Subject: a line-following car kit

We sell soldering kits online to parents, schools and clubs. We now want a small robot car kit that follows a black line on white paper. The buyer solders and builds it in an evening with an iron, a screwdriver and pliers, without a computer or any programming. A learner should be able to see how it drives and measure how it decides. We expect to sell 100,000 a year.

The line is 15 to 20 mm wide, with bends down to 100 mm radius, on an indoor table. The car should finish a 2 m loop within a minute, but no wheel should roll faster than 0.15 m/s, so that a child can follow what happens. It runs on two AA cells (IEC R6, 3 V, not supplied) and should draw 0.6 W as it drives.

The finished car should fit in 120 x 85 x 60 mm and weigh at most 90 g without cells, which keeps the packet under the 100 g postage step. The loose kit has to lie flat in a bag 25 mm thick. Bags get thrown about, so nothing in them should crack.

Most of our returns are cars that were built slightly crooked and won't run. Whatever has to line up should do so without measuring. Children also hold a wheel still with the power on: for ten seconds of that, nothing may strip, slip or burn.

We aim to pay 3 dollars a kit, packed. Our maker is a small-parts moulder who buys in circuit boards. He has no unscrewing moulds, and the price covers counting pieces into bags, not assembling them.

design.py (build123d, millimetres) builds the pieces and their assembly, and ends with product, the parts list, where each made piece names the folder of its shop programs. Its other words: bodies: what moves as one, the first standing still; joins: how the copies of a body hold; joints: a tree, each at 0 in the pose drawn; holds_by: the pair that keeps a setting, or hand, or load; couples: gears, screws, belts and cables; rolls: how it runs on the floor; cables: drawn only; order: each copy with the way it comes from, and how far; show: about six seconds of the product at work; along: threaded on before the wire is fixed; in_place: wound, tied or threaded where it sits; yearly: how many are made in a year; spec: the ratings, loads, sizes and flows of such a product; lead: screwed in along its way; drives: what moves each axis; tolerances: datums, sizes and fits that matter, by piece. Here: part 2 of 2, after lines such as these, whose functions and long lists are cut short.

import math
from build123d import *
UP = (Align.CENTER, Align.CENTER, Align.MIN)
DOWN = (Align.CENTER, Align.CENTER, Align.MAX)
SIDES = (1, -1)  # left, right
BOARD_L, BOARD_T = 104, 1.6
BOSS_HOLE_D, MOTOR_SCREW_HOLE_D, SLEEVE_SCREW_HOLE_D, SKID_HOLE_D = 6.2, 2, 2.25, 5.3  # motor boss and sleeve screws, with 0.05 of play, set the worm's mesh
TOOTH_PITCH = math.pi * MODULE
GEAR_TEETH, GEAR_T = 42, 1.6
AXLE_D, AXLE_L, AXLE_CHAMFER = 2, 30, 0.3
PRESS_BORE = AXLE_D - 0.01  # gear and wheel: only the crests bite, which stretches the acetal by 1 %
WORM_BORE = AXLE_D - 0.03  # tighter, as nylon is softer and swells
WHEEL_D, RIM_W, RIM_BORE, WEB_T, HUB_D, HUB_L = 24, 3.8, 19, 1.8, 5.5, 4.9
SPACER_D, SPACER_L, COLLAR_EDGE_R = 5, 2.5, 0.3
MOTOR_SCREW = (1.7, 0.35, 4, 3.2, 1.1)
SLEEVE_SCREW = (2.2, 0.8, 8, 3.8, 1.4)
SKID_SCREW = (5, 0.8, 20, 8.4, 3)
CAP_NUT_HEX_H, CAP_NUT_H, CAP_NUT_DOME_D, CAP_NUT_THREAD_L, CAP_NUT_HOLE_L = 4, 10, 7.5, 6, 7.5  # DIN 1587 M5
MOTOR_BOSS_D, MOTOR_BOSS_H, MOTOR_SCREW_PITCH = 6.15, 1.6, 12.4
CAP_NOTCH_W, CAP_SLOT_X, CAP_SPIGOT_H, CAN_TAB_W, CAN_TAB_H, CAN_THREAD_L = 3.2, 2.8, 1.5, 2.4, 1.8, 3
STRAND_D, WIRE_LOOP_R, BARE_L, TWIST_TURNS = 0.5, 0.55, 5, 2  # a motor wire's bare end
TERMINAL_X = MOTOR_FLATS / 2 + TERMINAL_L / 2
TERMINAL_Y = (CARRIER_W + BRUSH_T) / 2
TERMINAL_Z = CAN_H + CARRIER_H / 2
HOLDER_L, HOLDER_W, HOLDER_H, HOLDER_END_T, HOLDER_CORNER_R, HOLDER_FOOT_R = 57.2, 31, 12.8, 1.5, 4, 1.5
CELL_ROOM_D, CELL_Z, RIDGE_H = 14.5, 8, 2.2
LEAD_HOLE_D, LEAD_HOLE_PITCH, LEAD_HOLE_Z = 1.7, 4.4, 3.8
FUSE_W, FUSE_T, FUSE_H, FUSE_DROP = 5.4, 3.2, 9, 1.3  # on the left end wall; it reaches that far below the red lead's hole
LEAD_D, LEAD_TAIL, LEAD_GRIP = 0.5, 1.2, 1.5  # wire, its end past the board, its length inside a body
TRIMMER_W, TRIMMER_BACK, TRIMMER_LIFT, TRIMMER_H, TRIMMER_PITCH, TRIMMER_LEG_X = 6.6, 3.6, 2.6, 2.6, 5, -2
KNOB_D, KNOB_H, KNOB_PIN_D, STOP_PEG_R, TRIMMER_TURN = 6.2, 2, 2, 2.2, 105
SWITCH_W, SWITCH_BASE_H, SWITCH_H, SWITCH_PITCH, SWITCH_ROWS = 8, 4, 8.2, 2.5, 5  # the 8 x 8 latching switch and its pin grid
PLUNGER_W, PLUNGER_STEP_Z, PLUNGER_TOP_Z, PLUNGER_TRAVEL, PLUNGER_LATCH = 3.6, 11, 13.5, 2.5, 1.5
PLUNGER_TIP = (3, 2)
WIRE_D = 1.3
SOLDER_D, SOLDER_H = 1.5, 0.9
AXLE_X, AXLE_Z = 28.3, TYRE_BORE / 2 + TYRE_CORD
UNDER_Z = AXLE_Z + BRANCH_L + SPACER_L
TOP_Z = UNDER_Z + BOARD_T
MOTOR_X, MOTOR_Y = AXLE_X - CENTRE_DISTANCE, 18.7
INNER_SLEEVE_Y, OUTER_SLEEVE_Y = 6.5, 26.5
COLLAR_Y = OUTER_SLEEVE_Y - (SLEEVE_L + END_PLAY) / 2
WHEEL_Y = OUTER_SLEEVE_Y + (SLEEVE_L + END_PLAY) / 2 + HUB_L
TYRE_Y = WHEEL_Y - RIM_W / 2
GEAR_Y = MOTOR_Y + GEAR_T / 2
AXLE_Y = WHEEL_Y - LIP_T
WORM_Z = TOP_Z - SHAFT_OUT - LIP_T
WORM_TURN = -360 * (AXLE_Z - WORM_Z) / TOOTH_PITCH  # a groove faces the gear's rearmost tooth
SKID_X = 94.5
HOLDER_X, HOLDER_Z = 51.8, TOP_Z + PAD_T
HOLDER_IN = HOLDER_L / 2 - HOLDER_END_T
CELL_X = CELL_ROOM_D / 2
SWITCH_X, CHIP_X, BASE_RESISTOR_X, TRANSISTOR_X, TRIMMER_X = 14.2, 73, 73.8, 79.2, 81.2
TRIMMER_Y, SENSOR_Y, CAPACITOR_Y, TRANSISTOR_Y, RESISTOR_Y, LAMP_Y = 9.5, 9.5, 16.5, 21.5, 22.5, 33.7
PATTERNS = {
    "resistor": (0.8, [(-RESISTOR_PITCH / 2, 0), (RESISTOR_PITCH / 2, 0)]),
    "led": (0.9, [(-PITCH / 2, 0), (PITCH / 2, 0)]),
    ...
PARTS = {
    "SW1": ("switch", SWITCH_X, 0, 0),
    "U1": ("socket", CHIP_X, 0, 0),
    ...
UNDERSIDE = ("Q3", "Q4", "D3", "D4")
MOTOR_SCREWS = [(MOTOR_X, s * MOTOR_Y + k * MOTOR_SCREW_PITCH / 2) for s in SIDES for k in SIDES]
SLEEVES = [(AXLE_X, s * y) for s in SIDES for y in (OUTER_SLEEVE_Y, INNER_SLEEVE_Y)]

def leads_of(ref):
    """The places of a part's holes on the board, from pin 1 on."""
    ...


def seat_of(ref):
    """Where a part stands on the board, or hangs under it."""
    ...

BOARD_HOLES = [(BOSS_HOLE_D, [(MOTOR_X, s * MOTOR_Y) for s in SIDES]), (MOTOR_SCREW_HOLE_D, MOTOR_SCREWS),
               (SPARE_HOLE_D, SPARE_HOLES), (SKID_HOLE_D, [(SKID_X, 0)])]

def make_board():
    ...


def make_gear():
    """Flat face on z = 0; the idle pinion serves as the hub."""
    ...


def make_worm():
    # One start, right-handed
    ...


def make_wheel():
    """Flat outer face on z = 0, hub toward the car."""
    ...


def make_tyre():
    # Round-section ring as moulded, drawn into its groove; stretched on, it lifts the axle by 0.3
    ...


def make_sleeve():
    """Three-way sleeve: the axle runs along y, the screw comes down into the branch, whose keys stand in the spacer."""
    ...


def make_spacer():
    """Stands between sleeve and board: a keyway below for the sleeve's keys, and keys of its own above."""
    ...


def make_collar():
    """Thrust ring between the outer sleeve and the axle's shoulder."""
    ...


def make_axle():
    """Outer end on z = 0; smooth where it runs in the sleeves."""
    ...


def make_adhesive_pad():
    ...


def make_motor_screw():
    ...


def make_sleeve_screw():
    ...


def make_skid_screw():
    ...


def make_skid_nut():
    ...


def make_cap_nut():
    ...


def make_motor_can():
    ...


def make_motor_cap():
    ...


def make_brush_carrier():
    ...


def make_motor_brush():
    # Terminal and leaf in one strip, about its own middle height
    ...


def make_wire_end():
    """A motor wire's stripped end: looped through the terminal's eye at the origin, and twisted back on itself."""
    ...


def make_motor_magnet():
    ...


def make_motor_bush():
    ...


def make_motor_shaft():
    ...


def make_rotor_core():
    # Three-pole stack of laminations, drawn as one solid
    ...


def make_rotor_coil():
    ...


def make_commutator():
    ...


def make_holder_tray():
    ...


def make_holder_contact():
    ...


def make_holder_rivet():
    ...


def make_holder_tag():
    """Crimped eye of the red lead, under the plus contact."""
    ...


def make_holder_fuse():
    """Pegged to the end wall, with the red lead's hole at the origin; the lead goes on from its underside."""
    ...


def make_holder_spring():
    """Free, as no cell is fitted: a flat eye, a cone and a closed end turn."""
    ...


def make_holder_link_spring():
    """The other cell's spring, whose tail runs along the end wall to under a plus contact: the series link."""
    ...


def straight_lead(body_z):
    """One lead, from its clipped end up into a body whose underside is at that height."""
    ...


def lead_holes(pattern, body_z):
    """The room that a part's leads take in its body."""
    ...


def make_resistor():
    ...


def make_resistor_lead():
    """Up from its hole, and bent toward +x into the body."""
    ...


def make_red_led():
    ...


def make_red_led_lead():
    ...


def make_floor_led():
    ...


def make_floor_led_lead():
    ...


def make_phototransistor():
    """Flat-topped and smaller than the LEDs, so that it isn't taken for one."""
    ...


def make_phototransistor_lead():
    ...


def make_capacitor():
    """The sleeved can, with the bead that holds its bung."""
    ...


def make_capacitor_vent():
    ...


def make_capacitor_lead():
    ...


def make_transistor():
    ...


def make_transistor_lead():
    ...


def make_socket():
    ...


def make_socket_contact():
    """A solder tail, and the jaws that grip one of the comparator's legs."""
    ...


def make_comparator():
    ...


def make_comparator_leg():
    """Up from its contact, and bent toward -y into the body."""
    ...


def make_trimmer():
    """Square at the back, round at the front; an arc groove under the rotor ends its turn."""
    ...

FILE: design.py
def make_trimmer_rotor():
    top = TRIMMER_LIFT + TRIMMER_H
    with BuildPart() as rotor:
        with Locations((0, 0, top)):
            Cylinder(KNOB_D / 2, KNOB_H, align=UP)
            fillet(rotor.edges().group_by(Axis.Z)[-1], 0.3)
            Cylinder(KNOB_PIN_D / 2, TRIMMER_H, align=DOWN)
            with Locations((STOP_PEG_R, 0)):  # stop peg
                Cylinder(0.47, 0.8, align=DOWN)
        with Locations((0, 0, TRIMMER_LIFT)):  # riveted end
            Cylinder(KNOB_PIN_D / 2 + 0.5, 0.4, align=DOWN)
        with Locations((0, 0, top + KNOB_H)):  # cross slot and pointer notch
            Box(0.9, 4.6, 1.4, align=DOWN, mode=Mode.SUBTRACT)
            Box(2.2, 0.9, 1.4, align=DOWN, mode=Mode.SUBTRACT)
            with Locations((-KNOB_D / 2, 0)):
                Box(1.8, 2.6, KNOB_H, align=DOWN, mode=Mode.SUBTRACT)
    return rotor.part


def make_trimmer_leg():
    lead = straight_lead(TRIMMER_LIFT)
    with BuildPart() as leg:
        add(lead)
        Box(LEAD_D + 0.1, 1.4, TRIMMER_LIFT, align=UP)  # its shoulder stands on the board
    return leg.part


def make_switch_base():
    holes = lead_holes("switch", 0)
    with BuildPart() as base:
        Box(SWITCH_W, SWITCH_W, SWITCH_BASE_H, align=UP)
        add(holes, mode=Mode.SUBTRACT)
    return base.part


def make_switch_cover():
    with BuildPart() as cover:
        with Locations((0, 0, SWITCH_BASE_H)):
            Box(SWITCH_W, SWITCH_W, SWITCH_H - SWITCH_BASE_H, align=UP)
            fillet(cover.edges().group_by(Axis.Z)[-1] + cover.edges().filter_by(Axis.Z), 0.3)
            Box(PLUNGER_W + 1.2, PLUNGER_W + 1.2, PLUNGER_TRAVEL + 1, align=UP, mode=Mode.SUBTRACT)
            Box(PLUNGER_W + 0.2, PLUNGER_W + 0.2, SWITCH_H, align=UP, mode=Mode.SUBTRACT)
    return cover.part


def make_switch_plunger():
    with BuildPart() as plunger:
        with Locations((0, 0, SWITCH_BASE_H + PLUNGER_TRAVEL)):
            Box(PLUNGER_W + 1, PLUNGER_W + 1, 1, align=UP)  # foot under the cover's lip
            Box(PLUNGER_W, PLUNGER_W, PLUNGER_STEP_Z - SWITCH_BASE_H - PLUNGER_TRAVEL, align=UP)
        with Locations((0, 0, PLUNGER_STEP_Z)):
            Box(*PLUNGER_TIP, PLUNGER_TOP_Z - PLUNGER_STEP_Z, align=UP)
        chamfer(plunger.edges().group_by(Axis.Z)[-1], 0.2)
    return plunger.part


def make_switch_pin():
    return straight_lead(0)


def make_solder_joint():
    """The fillet round a lead, standing on its pad."""
    with BuildPart() as joint:
        with BuildSketch(Plane.XZ):
            with BuildLine():
                Polyline((LEAD_D / 2 + 0.1, SOLDER_H), (LEAD_D / 2, SOLDER_H), (LEAD_D / 2, 0), (SOLDER_D / 2, 0))
                RadiusArc((SOLDER_D / 2, 0), (LEAD_D / 2 + 0.1, SOLDER_H), -SOLDER_D)
            make_face()
        revolve(axis=Axis.Z)
    return joint.part


# ---------------------------------------------------------------- places

def on_axle(side, y):
    """A piece's z = 0 at that distance from the middle, its +z toward the middle."""
    return Location((AXLE_X, side * y, AXLE_Z), (90 * side, 0, 0))


def in_holder(x, side, turn=0):
    """On the inner face of the holder's left or right end wall, +z toward the cell."""
    return Location((HOLDER_X + x, side * HOLDER_IN, HOLDER_Z + CELL_Z), (90 * side, 0, turn))


def on_board(refs, piece):
    return [seat_of(ref) * piece for ref in refs]


def at_leads(refs, piece, facing=False):
    """A copy at each lead of each part; facing: the second half of a part's leads is turned round."""
    return [seat_of(ref) * Location((x, y, 0), (0, 0, 180 * (facing and 2 * k >= len(leads_of(ref))))) * piece
            for ref in refs for k, (x, y) in enumerate(PATTERNS[PARTS[ref][0]][1])]


MOTORS = [Location((MOTOR_X, s * MOTOR_Y, TOP_Z)) for s in SIDES]
SOLDER_PADS = [lead for ref in PARTS for lead in leads_of(ref)]
R51, R1K = ("R5", "R6", "R11", "R12"), ("R7", "R8")
R100 = ("R9", "R10")
LAMPS, FLOOR_LEDS, SENSORS = ("D1", "D2"), ("D3", "D4"), ("Q3", "Q4")
CAPACITORS, TRANSISTORS, TRIMMERS = ("C1", "C2"), ("Q1", "Q2"), ("RV1", "RV2")

if __name__ == "__main__":
    gear, worm, wheel, tyre, sleeve, spacer, axle = make_gear(), make_worm(), make_wheel(), make_tyre(), make_sleeve(), make_spacer(), make_axle()
    can, cap, carrier, brush, magnet, bush = make_motor_can(), make_motor_cap(), make_brush_carrier(), make_motor_brush(), make_motor_magnet(), make_motor_bush()
    shaft, core, coil, commutator = make_motor_shaft(), make_rotor_core(), make_rotor_coil(), make_commutator()
    collar, motor_screw, sleeve_screw, contact, wire_end = make_collar(), make_motor_screw(), make_sleeve_screw(), make_holder_contact(), make_wire_end()
    resistor, resistor_lead, solder = make_resistor(), make_resistor_lead(), make_solder_joint()
    assembly = Compound(children=[
        Location((0, 0, UNDER_Z)) * make_board(),  # Board-1
        *[m * can for m in MOTORS],  # Motor can
        *[m * cap for m in MOTORS],  # Motor end cap
        *[m * carrier for m in MOTORS],  # Brush carrier
        *[m * Location((0, 0, TERMINAL_Z), (turn, 0, 0)) * brush for m in MOTORS for turn in (0, 180)],  # Motor brush
        *[m * Rot(0, 0, turn) * magnet for m in MOTORS for turn in (0, 180)],  # Motor magnet
        *[m * bush for m in MOTORS],  # Motor bush
        *[m * shaft for m in MOTORS],  # Motor shaft
        *[m * core for m in MOTORS],  # Rotor core
        *[m * Rot(0, 0, turn) * coil for m in MOTORS for turn in (0, 120, 240)],  # Rotor coil
        *[m * commutator for m in MOTORS],  # Commutator
        *[m * Location((TERMINAL_X, s * TERMINAL_Y, TERMINAL_Z)) * wire_end for m in MOTORS for s in SIDES],  # Motor wire end
        *[Location((x, y, UNDER_Z), (180, 0, 0)) * motor_screw for x, y in MOTOR_SCREWS],  # Motor screw
        *[Location((MOTOR_X, s * MOTOR_Y, WORM_Z), (0, 0, WORM_TURN)) * worm for s in SIDES],  # Worm
        *[on_axle(s, AXLE_Y) * axle for s in SIDES],  # Axle
        *[on_axle(s, WHEEL_Y) * wheel for s in SIDES],  # Wheel
        *[on_axle(s, TYRE_Y) * tyre for s in SIDES],  # Tyre
        *[on_axle(s, GEAR_Y) * gear for s in SIDES],  # Gear
        *[Location((x, y, AXLE_Z)) * sleeve for x, y in SLEEVES],  # Axle sleeve
        *[Location((x, y, UNDER_Z - SPACER_L)) * spacer for x, y in SLEEVES],  # Spacer
        *[on_axle(s, COLLAR_Y) * collar for s in SIDES],  # Axle collar
        *[Location((x, y, TOP_Z)) * sleeve_screw for x, y in SLEEVES],  # Sleeve screw
        Location((SKID_X, 0, TOP_Z), (0, 0, 20)) * make_skid_screw(),  # Skid screw-1
        Location((SKID_X, 0, UNDER_Z), (180, 0, 30)) * make_skid_nut(),  # Skid nut-1
        Location((SKID_X, 0, CAP_NUT_H), (180, 0, 0)) * make_cap_nut(),  # Skid cap nut-1
        Location((HOLDER_X, 0, TOP_Z)) * make_adhesive_pad(),  # Adhesive pad-1
        Location((HOLDER_X, 0, HOLDER_Z)) * make_holder_tray(),  # Battery holder-1
        *[in_holder(-s * CELL_X, s) * contact for s in SIDES],  # Holder contact
        in_holder(-CELL_X, 1, -30) * make_holder_tag(),  # Holder tag-1
        Location((HOLDER_X - LEAD_HOLE_PITCH / 2, HOLDER_L / 2, HOLDER_Z + LEAD_HOLE_Z)) * make_holder_fuse(),  # Holder fuse-1
        in_holder(CELL_X, 1) * make_holder_rivet(),  # Holder rivet-1
        in_holder(CELL_X, 1) * make_holder_spring(),  # Holder spring-1
        in_holder(-CELL_X, -1) * make_holder_link_spring(),  # Holder link spring-1
        *on_board(R51, resistor),  # Resistor 51R
        *at_leads(R51, resistor_lead, facing=True),  # Resistor 51R lead
        *on_board(R1K, resistor),  # Resistor 1k
        *at_leads(R1K, resistor_lead, facing=True),  # Resistor 1k lead
        *on_board(R100, resistor),  # Resistor 100R
        *at_leads(R100, resistor_lead, facing=True),  # Resistor 100R lead
        *on_board(LAMPS, make_red_led()),  # Red LED
        *at_leads(LAMPS, make_red_led_lead()),  # Red LED lead
        *on_board(FLOOR_LEDS, make_floor_led()),  # Floor LED
        *at_leads(FLOOR_LEDS, make_floor_led_lead()),  # Floor LED lead
        *on_board(SENSORS, make_phototransistor()),  # Phototransistor
        *at_leads(SENSORS, make_phototransistor_lead()),  # Phototransistor lead
        *on_board(CAPACITORS, make_capacitor()),  # Capacitor
        *on_board(CAPACITORS, make_capacitor_vent()),  # Capacitor vent
        *at_leads(CAPACITORS, make_capacitor_lead()),  # Capacitor lead
        *on_board(TRANSISTORS, make_transistor()),  # Transistor
        *at_leads(TRANSISTORS, make_transistor_lead()),  # Transistor lead
        *on_board(TRIMMERS, make_trimmer()),  # Trimmer
        *on_board(TRIMMERS, make_trimmer_rotor()),  # Trimmer rotor
        *at_leads(TRIMMERS, make_trimmer_leg()),  # Trimmer leg
        seat_of("U1") * make_socket(),  # IC socket-1
        *at_leads(["U1"], make_socket_contact()),  # Socket contact
        seat_of("U1") * make_comparator(),  # Comparator-1
        *at_leads(["U1"], make_comparator_leg(), facing=True),  # Comparator leg
        seat_of("SW1") * make_switch_base(),  # Switch base-1
        seat_of("SW1") * make_switch_cover(),  # Switch cover-1
        seat_of("SW1") * make_switch_plunger(),  # Switch plunger-1
        *at_leads(["SW1"], make_switch_pin()),  # Switch pin
        *[Location((x, y, UNDER_Z), (180, 0, 0)) * solder for x, y in SOLDER_PADS],  # Solder joint
    ])


def made(folder, material, finish):
    return {"folder": folder, "material": material, "finish": finish}


def unit(name, parts):
    """The parts of one bought unit: piece name, material, finish and grams."""
    return {piece: {"bought": name, "material": material, "finish": finish, "grams": grams} for piece, material, finish, grams in parts}


def screw(name, size, finish, grams, cuts=False):
    d, pitch, length = size[:3]
    return {"bought": name, "material": "steel", "finish": finish, "grams": grams,
            "threads": [{"male": True, "d": d, "pitch": -pitch if cuts else pitch, "from": [0, 0, 0], "to": [0, 0, -length]}]}


def copies(*names, n):
    return [f"{name}-{n}" for name in names]


def several(name, count, n=1):
    """The copies that belong to the n-th unit, where each unit has that many."""
    return [f"{name}-{count * (n - 1) + k + 1}" for k in range(count)]


PIECES = {
    "Board": made("board", "FR4", "#0b5c9c"),
    "Worm": made("worm", "PA6", "white plastic"),
    "Gear": made("gear", "acetal (POM)", "white plastic"),
    "Wheel": made("wheel", "acetal (POM)", "white plastic"),
    "Tyre": made("tyre", "rubber NBR", "black rubber"),
    "Axle sleeve": made("axle_sleeve", "acetal (POM)", "white plastic"),
    "Spacer": made("spacer", "acetal (POM)", "#f2a01c plastic"),
    "Axle collar": made("axle_collar", "acetal (POM)", "#f2a01c plastic"),
    "Axle": made("axle", "steel C45", "nickel"),
    "Adhesive pad": made("adhesive_pad", "foam", "white foam"),
    "Motor screw": screw("pan head machine screw M1.7 x 4, cross recess", MOTOR_SCREW, "blackened steel", 0.12),
    "Sleeve screw": screw("pan head tapping screw PA 2.2 x 8, cross recess", SLEEVE_SCREW, "nickel", 0.27, cuts=True),
    "Skid screw": screw("pan head machine screw M5 x 20, cross recess, small head", SKID_SCREW, "nickel", 3.6),
    "Solder joint": {"bought": "solder wire Sn99.3Cu0.7, flux cored", "material": "tin", "finish": "tin", "grams": 0.007},
    "Motor wire end": {"bought": "stranded hook-up wire 26 AWG, stripped end", "material": "copper", "finish": "copper", "grams": 0.02},
    "Skid nut": {"bought": "ISO4032 M5", "finish": "nickel"},
    "Skid cap nut": {"bought": "DIN1587 M5", "finish": "nickel"},
    **unit("small brushed DC motor 130, 3 V, 3600 rpm, stall 0.53 A, knurled shaft end", [
        ("Motor can", "steel", "zinc steel", 6), ("Motor end cap", "pa66", "#c4262c plastic", 0.9), ("Brush carrier", "pa66", "#b9a07c plastic", 0.1),
        ("Motor brush", "phosphor bronze", "copper", 0.04), ("Motor magnet", "ferrite", "dark grey paint", 1.7), ("Motor bush", "sintered bronze", "bronze", 0.2),
        ("Motor shaft", "steel", "steel", 1), ("Rotor core", "steel", "steel", 3.6), ("Rotor coil", "copper", "copper", 0.4), ("Commutator", "copper", "copper", 0.15)]),
    **unit("battery holder 2 x AA, 57.2 x 31 x 12.8, leads, 3 V, with resettable fuse in the red lead, hold 0.75 A, trip 1.5 A", [
        ("Battery holder", "PP", "white plastic", 5.5), ("Holder contact", "brass", "brass", 0.15), ("Holder tag", "brass", "brass", 0.05), ("Holder fuse", "pa66", "black plastic", 0.25), ("Holder rivet", "brass", "brass", 0.1),
        ("Holder spring", "spring steel", "nickel", 0.14), ("Holder link spring", "spring steel", "nickel", 0.2)]),
    **{piece: entry for value in ("51R", "1k", "100R") for piece, entry in unit(f"metal film resistor {value} 0.25 W", [
        (f"Resistor {value}", "ceramic", "#3f9fd0 paint", 0.1), (f"Resistor {value} lead", "copper", "tin", 0.01)]).items()},
    **unit("red light-emitting diode, 5 mm, 2 V 30 mA", [("Red LED", "epoxy", "#d0141e plastic", 0.22), ("Red LED lead", "copper", "tin", 0.009)]),
    **unit("clear light-emitting diode, 5 mm, red light, 2 V 30 mA", [("Floor LED", "epoxy", "clear", 0.22), ("Floor LED lead", "copper", "tin", 0.015)]),
    **unit("silicon phototransistor for visible light, 3 mm, clear, flat top", [("Phototransistor", "epoxy", "clear", 0.05), ("Phototransistor lead", "copper", "tin", 0.016)]),
    **unit("electrolytic capacitor 100 uF 50 V, 8 x 12", [
        ("Capacitor", "aluminium", "black plastic", 0.85), ("Capacitor vent", "aluminium", "aluminium", 0.03), ("Capacitor lead", "copper", "tin", 0.007)]),
    **unit("PNP transistor SS8550D, TO-92, 1.5 A, 1 W", [("Transistor", "epoxy", "black plastic", 0.15), ("Transistor lead", "copper", "tin", 0.012)]),
    **unit("trimmer potentiometer RM-065, 10k", [
        ("Trimmer", "pa66", "#1c54c0 plastic", 0.2), ("Trimmer rotor", "pa66", "white plastic", 0.07), ("Trimmer leg", "brass", "tin", 0.025)]),
    **unit("IC socket DIP-8", [("IC socket", "pbt", "black plastic", 0.35), ("Socket contact", "phosphor bronze", "tin", 0.03)]),
    **unit("dual comparator LM393P, DIP-8", [("Comparator", "epoxy", "#232326 plastic", 0.38), ("Comparator leg", "copper", "tin", 0.013)]),
    **unit("six-pin self-locking push switch, 8 mm square, pins on 2.5 x 5 mm, stepped plunger", [
        ("Switch base", "pa66", "black plastic", 0.4), ("Switch cover", "pa66", "#9a9aa2 plastic", 0.22), ("Switch plunger", "pom", "white plastic", 0.1), ("Switch pin", "brass", "tin", 0.007)]),
}
PIECES["Motor can"]["threads"] = [{"male": False, "d": MOTOR_SCREW[0], "pitch": MOTOR_SCREW[1], "from": [0, s * MOTOR_SCREW_PITCH / 2, 0], "to": [0, s * MOTOR_SCREW_PITCH / 2, CAN_THREAD_L]} for s in SIDES]

MOTOR_FIXED = ("Motor can", "Motor end cap", "Brush carrier", "Motor bush")
AXLE_SET = ("Axle", "Wheel", "Tyre", "Gear", "Axle collar")
HOLDER = [*copies("Battery holder", "Holder spring", "Holder link spring", "Holder tag", "Holder fuse", "Holder rivet", n=1), *several("Holder contact", 2)]
SOLDER_JOINTS = several("Solder joint", len(SOLDER_PADS))
NAMED_SIDES = ((1, "left", 1), (2, "right", -1))
ABOVE, BELOW = [0, 0, 1], [0, 0, -1]

# Soldered parts in the order of fitting: references, the pieces of the body, and the piece that is their lead
FITTING = [
    *[(refs, [f"Resistor {value}"], f"Resistor {value} lead") for value, refs in (("51R", R51), ("1k", R1K), ("100R", R100))],
    (["U1"], ["IC socket"], "Socket contact"),
    (TRANSISTORS, ["Transistor"], "Transistor lead"),
    (LAMPS, ["Red LED"], "Red LED lead"),
    (TRIMMERS, ["Trimmer", "Trimmer rotor"], "Trimmer leg"),
    (CAPACITORS, ["Capacitor", "Capacitor vent"], "Capacitor lead"),
    (["SW1"], ["Switch base", "Switch cover", "Switch plunger"], "Switch pin"),
    (SENSORS, ["Phototransistor"], "Phototransistor lead"),
    (FLOOR_LEDS, ["Floor LED"], "Floor LED lead"),
]
SOLDERED = [(copies(*body, n=n), several(lead, len(leads_of(ref)), n), BELOW if ref in UNDERSIDE else ABOVE) for refs, body, lead in FITTING for n, ref in enumerate(refs, 1)]


def rotor(n):
    return [*copies("Motor shaft", "Rotor core", "Commutator", n=n), *several("Rotor coil", 3, n)]


def motor(n):
    return [*copies(*MOTOR_FIXED, n=n), *several("Motor brush", 2, n), *several("Motor magnet", 2, n), *rotor(n)]


def put(names, way, travel):
    return {"put": names, "from": way, "travel": travel}


def axle_set(n, name, side):
    """Built aside. The gear stops on the shoulder and the wheel on its lip, and no hub is forced over another's knurl."""
    inward, outward = [0, -side, 0], [0, side, 0]
    return {"group": f"{name} axle set", "steps": [
        {"put": [f"Axle-{n}"]},
        put([f"Gear-{n}"], inward, AXLE_L),
        *[put([copy], outward, AXLE_L) for copy in (f"Axle collar-{n}", f"Axle sleeve-{2 * n - 1}", f"Wheel-{n}", f"Tyre-{n}")],
        put([f"Axle sleeve-{2 * n}"], inward, AXLE_L)]}


def wire(colour, start, first_way, points, end, last_way=(0, 0, -1)):
    """A hook-up wire from a terminal, smoothly through the points, down into its pad or to an end given with its height."""
    path = [Vector(p) for p in (start, *points, (*end, TOP_Z)[:3])]
    ways = [Vector(first_way), *[(b - a).normalized() + (c - b).normalized() for a, b, c in zip(path, path[1:], path[2:])], Vector(last_way)]
    return {"d": WIRE_D, "finish": f"{colour} plastic", "through": [["chassis", list(p), list(w.normalized())] for p, w in zip(path, ways)]}


def terminal(side, outer, bare=0):
    """A motor terminal's eye, or the place below it where the wire's bare end meets its insulation."""
    return (MOTOR_X + TERMINAL_X, side * (MOTOR_Y + outer * TERMINAL_Y), TOP_Z + TERMINAL_Z - bare)


def lead_hole(x):
    """Through the holder's left end wall."""
    return [(HOLDER_X + x * LEAD_HOLE_PITCH / 2, y, HOLDER_Z + LEAD_HOLE_Z) for y in (HOLDER_IN - 0.5, HOLDER_L / 2 + 0.5)]


GEAR_RATIO = GEAR_TEETH  # one start
WORM_EFFICIENCY, MOTOR_TORQUE, MOTOR_STALL, MOTOR_RPM = 0.35, 0.00059, 0.0035, 2900  # N m, N m, loaded

product = {
    "name": "Line-following robot car kit",
    "yearly": 100000,
    "pieces": PIECES,
    "bodies": {
        "chassis": ["Board-1"],
        **{f"{name} wheel": copies(*AXLE_SET, n=n) for n, name, _ in NAMED_SIDES},
        **{f"{name} rotor": [*rotor(n), f"Worm-{n}"] for n, name, _ in NAMED_SIDES},
        "right trimmer": ["Trimmer rotor-1"], "left trimmer": ["Trimmer rotor-2"], "plunger": ["Switch plunger-1"],
    },
    "joins": [
        *[[copy, f"Axle-{n}", "press"] for n in (1, 2) for copy in (f"Wheel-{n}", f"Gear-{n}")],
        *[[f"Worm-{n}", f"Motor shaft-{n}", "press"] for n in (1, 2)],
        *[[f"Tyre-{n}", f"Wheel-{n}", "press"] for n in (1, 2)],  # stretched over the rim into the groove
        *[[lead, "Board-1", "solder"] for _, leads, _ in SOLDERED for lead in leads],
        *[[joint, "Board-1", "solder"] for joint in SOLDER_JOINTS],
        *[[end, brush, "solder"] for end, brush in zip(several("Motor wire end", 4), several("Motor brush", 4))],
        *[[leg, contact, "press"] for leg, contact in zip(several("Comparator leg", 8), several("Socket contact", 8))],  # plugged into spring contacts
        ["Adhesive pad-1", "Board-1", "glue"], ["Battery holder-1", "Adhesive pad-1", "glue"],  # the tape's own pressure-sensitive faces
    ],
    "joints": [
        *[{"name": f"{name} wheel", "type": "hinge", "on": "chassis", "moves": f"{name} wheel", "at": [AXLE_X, side * OUTER_SLEEVE_Y, AXLE_Z], "axis": [0, 1, 0]} for _, name, side in NAMED_SIDES],
        *[{"name": f"{name} rotor", "type": "hinge", "on": "chassis", "moves": f"{name} rotor", "at": [MOTOR_X, side * MOTOR_Y, TOP_Z], "axis": [0, 0, 1]} for _, name, side in NAMED_SIDES],
        # A trimmer stays set by its sprung wiper, which is not drawn
        *[{"name": f"{name} trimmer", "type": "hinge", "on": "chassis", "moves": f"{name} trimmer", "at": [TRIMMER_X, side * TRIMMER_Y, TOP_Z + TRIMMER_LIFT], "axis": [0, 0, 1],
           "range": [-TRIMMER_TURN, TRIMMER_TURN], "holds_by": [f"Trimmer rotor-{3 - n}", f"Trimmer-{3 - n}"]} for n, name, side in NAMED_SIDES],
        # Push on, push off: a spring and a heart cam, which are not drawn, hold the plunger up or latched
        {"name": "power switch", "type": "slide", "on": "chassis", "moves": "plunger", "at": [SWITCH_X, 0, TOP_Z + PLUNGER_TOP_Z], "axis": [0, 0, -1],
         "range": [0, PLUNGER_TRAVEL], "holds_by": ["Switch plunger-1", "Switch cover-1"]},
    ],
    "couples": [{"follows": f"{name} rotor", "drive": f"{name} wheel", "ratio": -GEAR_RATIO, "between": [f"Worm-{n}", f"Gear-{n}"]} for n, name, _ in NAMED_SIDES],
    "drives": [{"joint": f"{name} wheel", "by": [f"Motor can-{n}", f"Motor shaft-{n}"], "rated": round(MOTOR_TORQUE * GEAR_RATIO * WORM_EFFICIENCY, 4),
                "peak": round(MOTOR_STALL * GEAR_RATIO * WORM_EFFICIENCY, 3), "speed": round(6 * MOTOR_RPM / GEAR_RATIO), "brake": False} for n, name, _ in NAMED_SIDES],
    "rolls": {"along": [1, 0, 0], "wheels": [[f"{name} wheel", f"Tyre-{n}"] for n, name, _ in NAMED_SIDES]},
    # One rail: 3 V from two AA cells in the holder, 0.2 A running, 0.6 A with a motor stalled; red (+) and yellow (-) leads to BT1.
    # The resettable fuse in the red lead holds 0.75 A and trips at 1.5 A.
    # Stop: the latching switch SW1 breaks the minus line, and with it both motors.
    # Q1 and Q2 (1.5 A, 1 W) each carry 0.55 A with motor stalled and lamp lit, and lose 0.45 W at worst; 6 to 17 mA flows in the base.
    # Left motor: Q2 (SS8550) from comparator pin 7, pads M2, green (+) and blue (-) wires; lamp D2 lies across it.
    # Right motor: Q1 (SS8550) from comparator pin 1, pads M1, grey (+) and violet (-) wires; lamp D1 lies across it.
    # Both worms are of one hand and lie behind their gears, so both motors turn the same way: plus goes to each one's left terminal.
    # Sensors, lit by D3 and D4; all soldered to the board. No brakes or encoders.
    # The sensor that sees the line runs the opposite wheel, which turns the car back over the line.
    # Each wire but the short red one into the fuse ends on the board's top; its bare end goes on through the hole into its solder joint
    "cables": [
        wire("#19b39a", terminal(1, 1, BARE_L), (0, -0.7, -0.7), [(23.9, 19, 39.4), (24, 11.5, 40), (24.2, 4.2, 37.3), (24.6, 2.2, 32), (27.3, 3.4, 27.8), (30.2, 7, 27.8), (32.9, 10.4, 27.2)], leads_of("M2")[0]),
        wire("#1f55c8", terminal(1, -1), (0.6, -0.8, 0), [(25.5, 8.5, 45.5), (25.6, 2, 42.5), (25.5, -0.8, 36.5), (26.6, -0.8, 29.5), (29.6, 1.6, 26.6), (32.6, 6, 27)], leads_of("M2")[1]),
        wire("#a8588c", terminal(-1, 1, BARE_L), (0.2, -0.5, -0.8), [(25, -26.4, 37.8), (26.8, -24.8, 34.9), (27.2, -19, 35.2), (27.2, -11.5, 33.3), (29.4, -8.2, 29.6), (32.6, -8.4, 26.8)], leads_of("M1")[1]),
        wire("#77767e", terminal(-1, -1, BARE_L), (0, -1, 0), [(23.8, -19.4, 40.6), (24, -22.8, 37.4), (25, -19.4, 34), (25.8, -11.5, 34.6), (28.4, -5.6, 32.2), (32.4, -5.8, 30), (34.3, -10.2, 28.2)], leads_of("M1")[0]),
        wire("#b01820", (HOLDER_X - CELL_X + 3, HOLDER_IN - 0.7, HOLDER_Z + CELL_Z - 1.7), (0.5, -0.6, -0.6), lead_hole(-1)[:1], lead_hole(-1)[1], (0, 1, 0)),  # into the fuse
        wire("#b01820", (50, 30.8, HOLDER_Z + LEAD_HOLE_Z - FUSE_DROP), (0, 0, -1),
             [(50.6, 31.4, 24.5), (52.4, 28.5, 20), (54.6, 14, 20), (56.3, 0, 20.8), (58.5, -11, 21), (59.3, -24, 21.4), (61.5, -30.8, 21.6), (65, -32.2, 23.8), (69.6, -30, 25.4)], leads_of("BT1")[0]),
        wire("#e8d468", (HOLDER_X + CELL_X - 1.5, HOLDER_IN - 1.3, HOLDER_Z + CELL_Z), (-1, 0, 0),
             [(HOLDER_X + 2.6, HOLDER_IN - 1.8, HOLDER_Z + CELL_Z - 1.2), *lead_hole(1), (54.6, 31.3, 24.3), (54.6, 28.6, 20.9), (51, 20, 21.4), (50.8, 6, 20.2), (53.4, -5.5, 20), (56.7, -17, 19.8),
              (60.3, -26, 19.8), (64, -30.2, 20.8), (66.6, -30.3, 24), (68.2, -29, 27.6), (69.3, -25.5, 28)], leads_of("BT1")[1]),
    ],
    "order": [
        {"put": ["Board-1"]},
        *[put(body + leads, way, 15) for body, leads, way in SOLDERED],
        # Each joint is made with the iron as its part goes in, and those of the wires after motors and holder
        *[{"put": SOLDER_JOINTS[k::2], "in_place": "poured"} for k in range(2)],
        put(["Skid screw-1"], ABOVE, 25), put(["Skid nut-1"], BELOW, 22), put(["Skid cap nut-1"], BELOW, 10),  # the cap nut is jammed on the screw's end
        *[put(motor(n), ABOVE, 20) for n in (1, 2)], put(several("Motor screw", 4), BELOW, 15),
        *[axle_set(*named) for named in NAMED_SIDES],
        # With the board on its back the spacers' keys drop into it, and each set, held by its two branches, drops its keys into them.
        put(several("Spacer", 4), BELOW, 10), *[put([f"@{name} axle set"], BELOW, 30) for _, name, _ in NAMED_SIDES], put(several("Sleeve screw", 4), ABOVE, 15),
        # Pressed home to its lip against the shaft's rear end, each worm winds into mesh as the free rotor turns.
        *[{**put([f"Worm-{n}"], BELOW, 15), "lead": TOOTH_PITCH, "at": [MOTOR_X, side * MOTOR_Y, WORM_Z]} for n, _, side in NAMED_SIDES],
        {"put": several("Motor wire end", 4), "in_place": "tied"},
        put(["Adhesive pad-1"], ABOVE, 15), put(HOLDER, ABOVE, 20),
        put(["Comparator-1", *several("Comparator leg", 8)], ABOVE, 12),
    ],
    "show": [
        {"move": {"left trimmer": 40, "right trimmer": -40}, "seconds": 0.8},
        {"move": {"power switch": PLUNGER_TRAVEL}, "seconds": 0.4},
        {"move": {"power switch": PLUNGER_LATCH}, "light": True, "seconds": 0.3},
        {"move": {"roll": 250}, "seconds": 3.6, "steady": True},
        {"move": {"power switch": PLUNGER_TRAVEL}, "seconds": 0.4},
        {"move": {"power switch": 0}, "light": False, "seconds": 0.4},
    ],
    # The pressed bores are held under the knurls' crests, and the board's holes that set the worms' mesh are held to size and place.
    "tolerances": {
        **{piece: {"features": [{"at": [0, 0, HUB_L / 2], "d": bore, "size": [-0.035, 0.03]}]} for piece, bore in (("Worm", WORM_BORE), ("Gear", PRESS_BORE), ("Wheel", PRESS_BORE))},
        "Board": {"features": [{"at": [x, y, BOARD_T / 2], "d": d, "size": [0, 0.07], "position": 0.1} for d, places in (BOARD_HOLES[0], (SLEEVE_SCREW_HOLE_D, SLEEVES)) for x, y in places]},
    },
    "spec": {"size": [BOARD_L, 72, 55], "grams": 80, "volts": 3, "watts": 0.6},
}
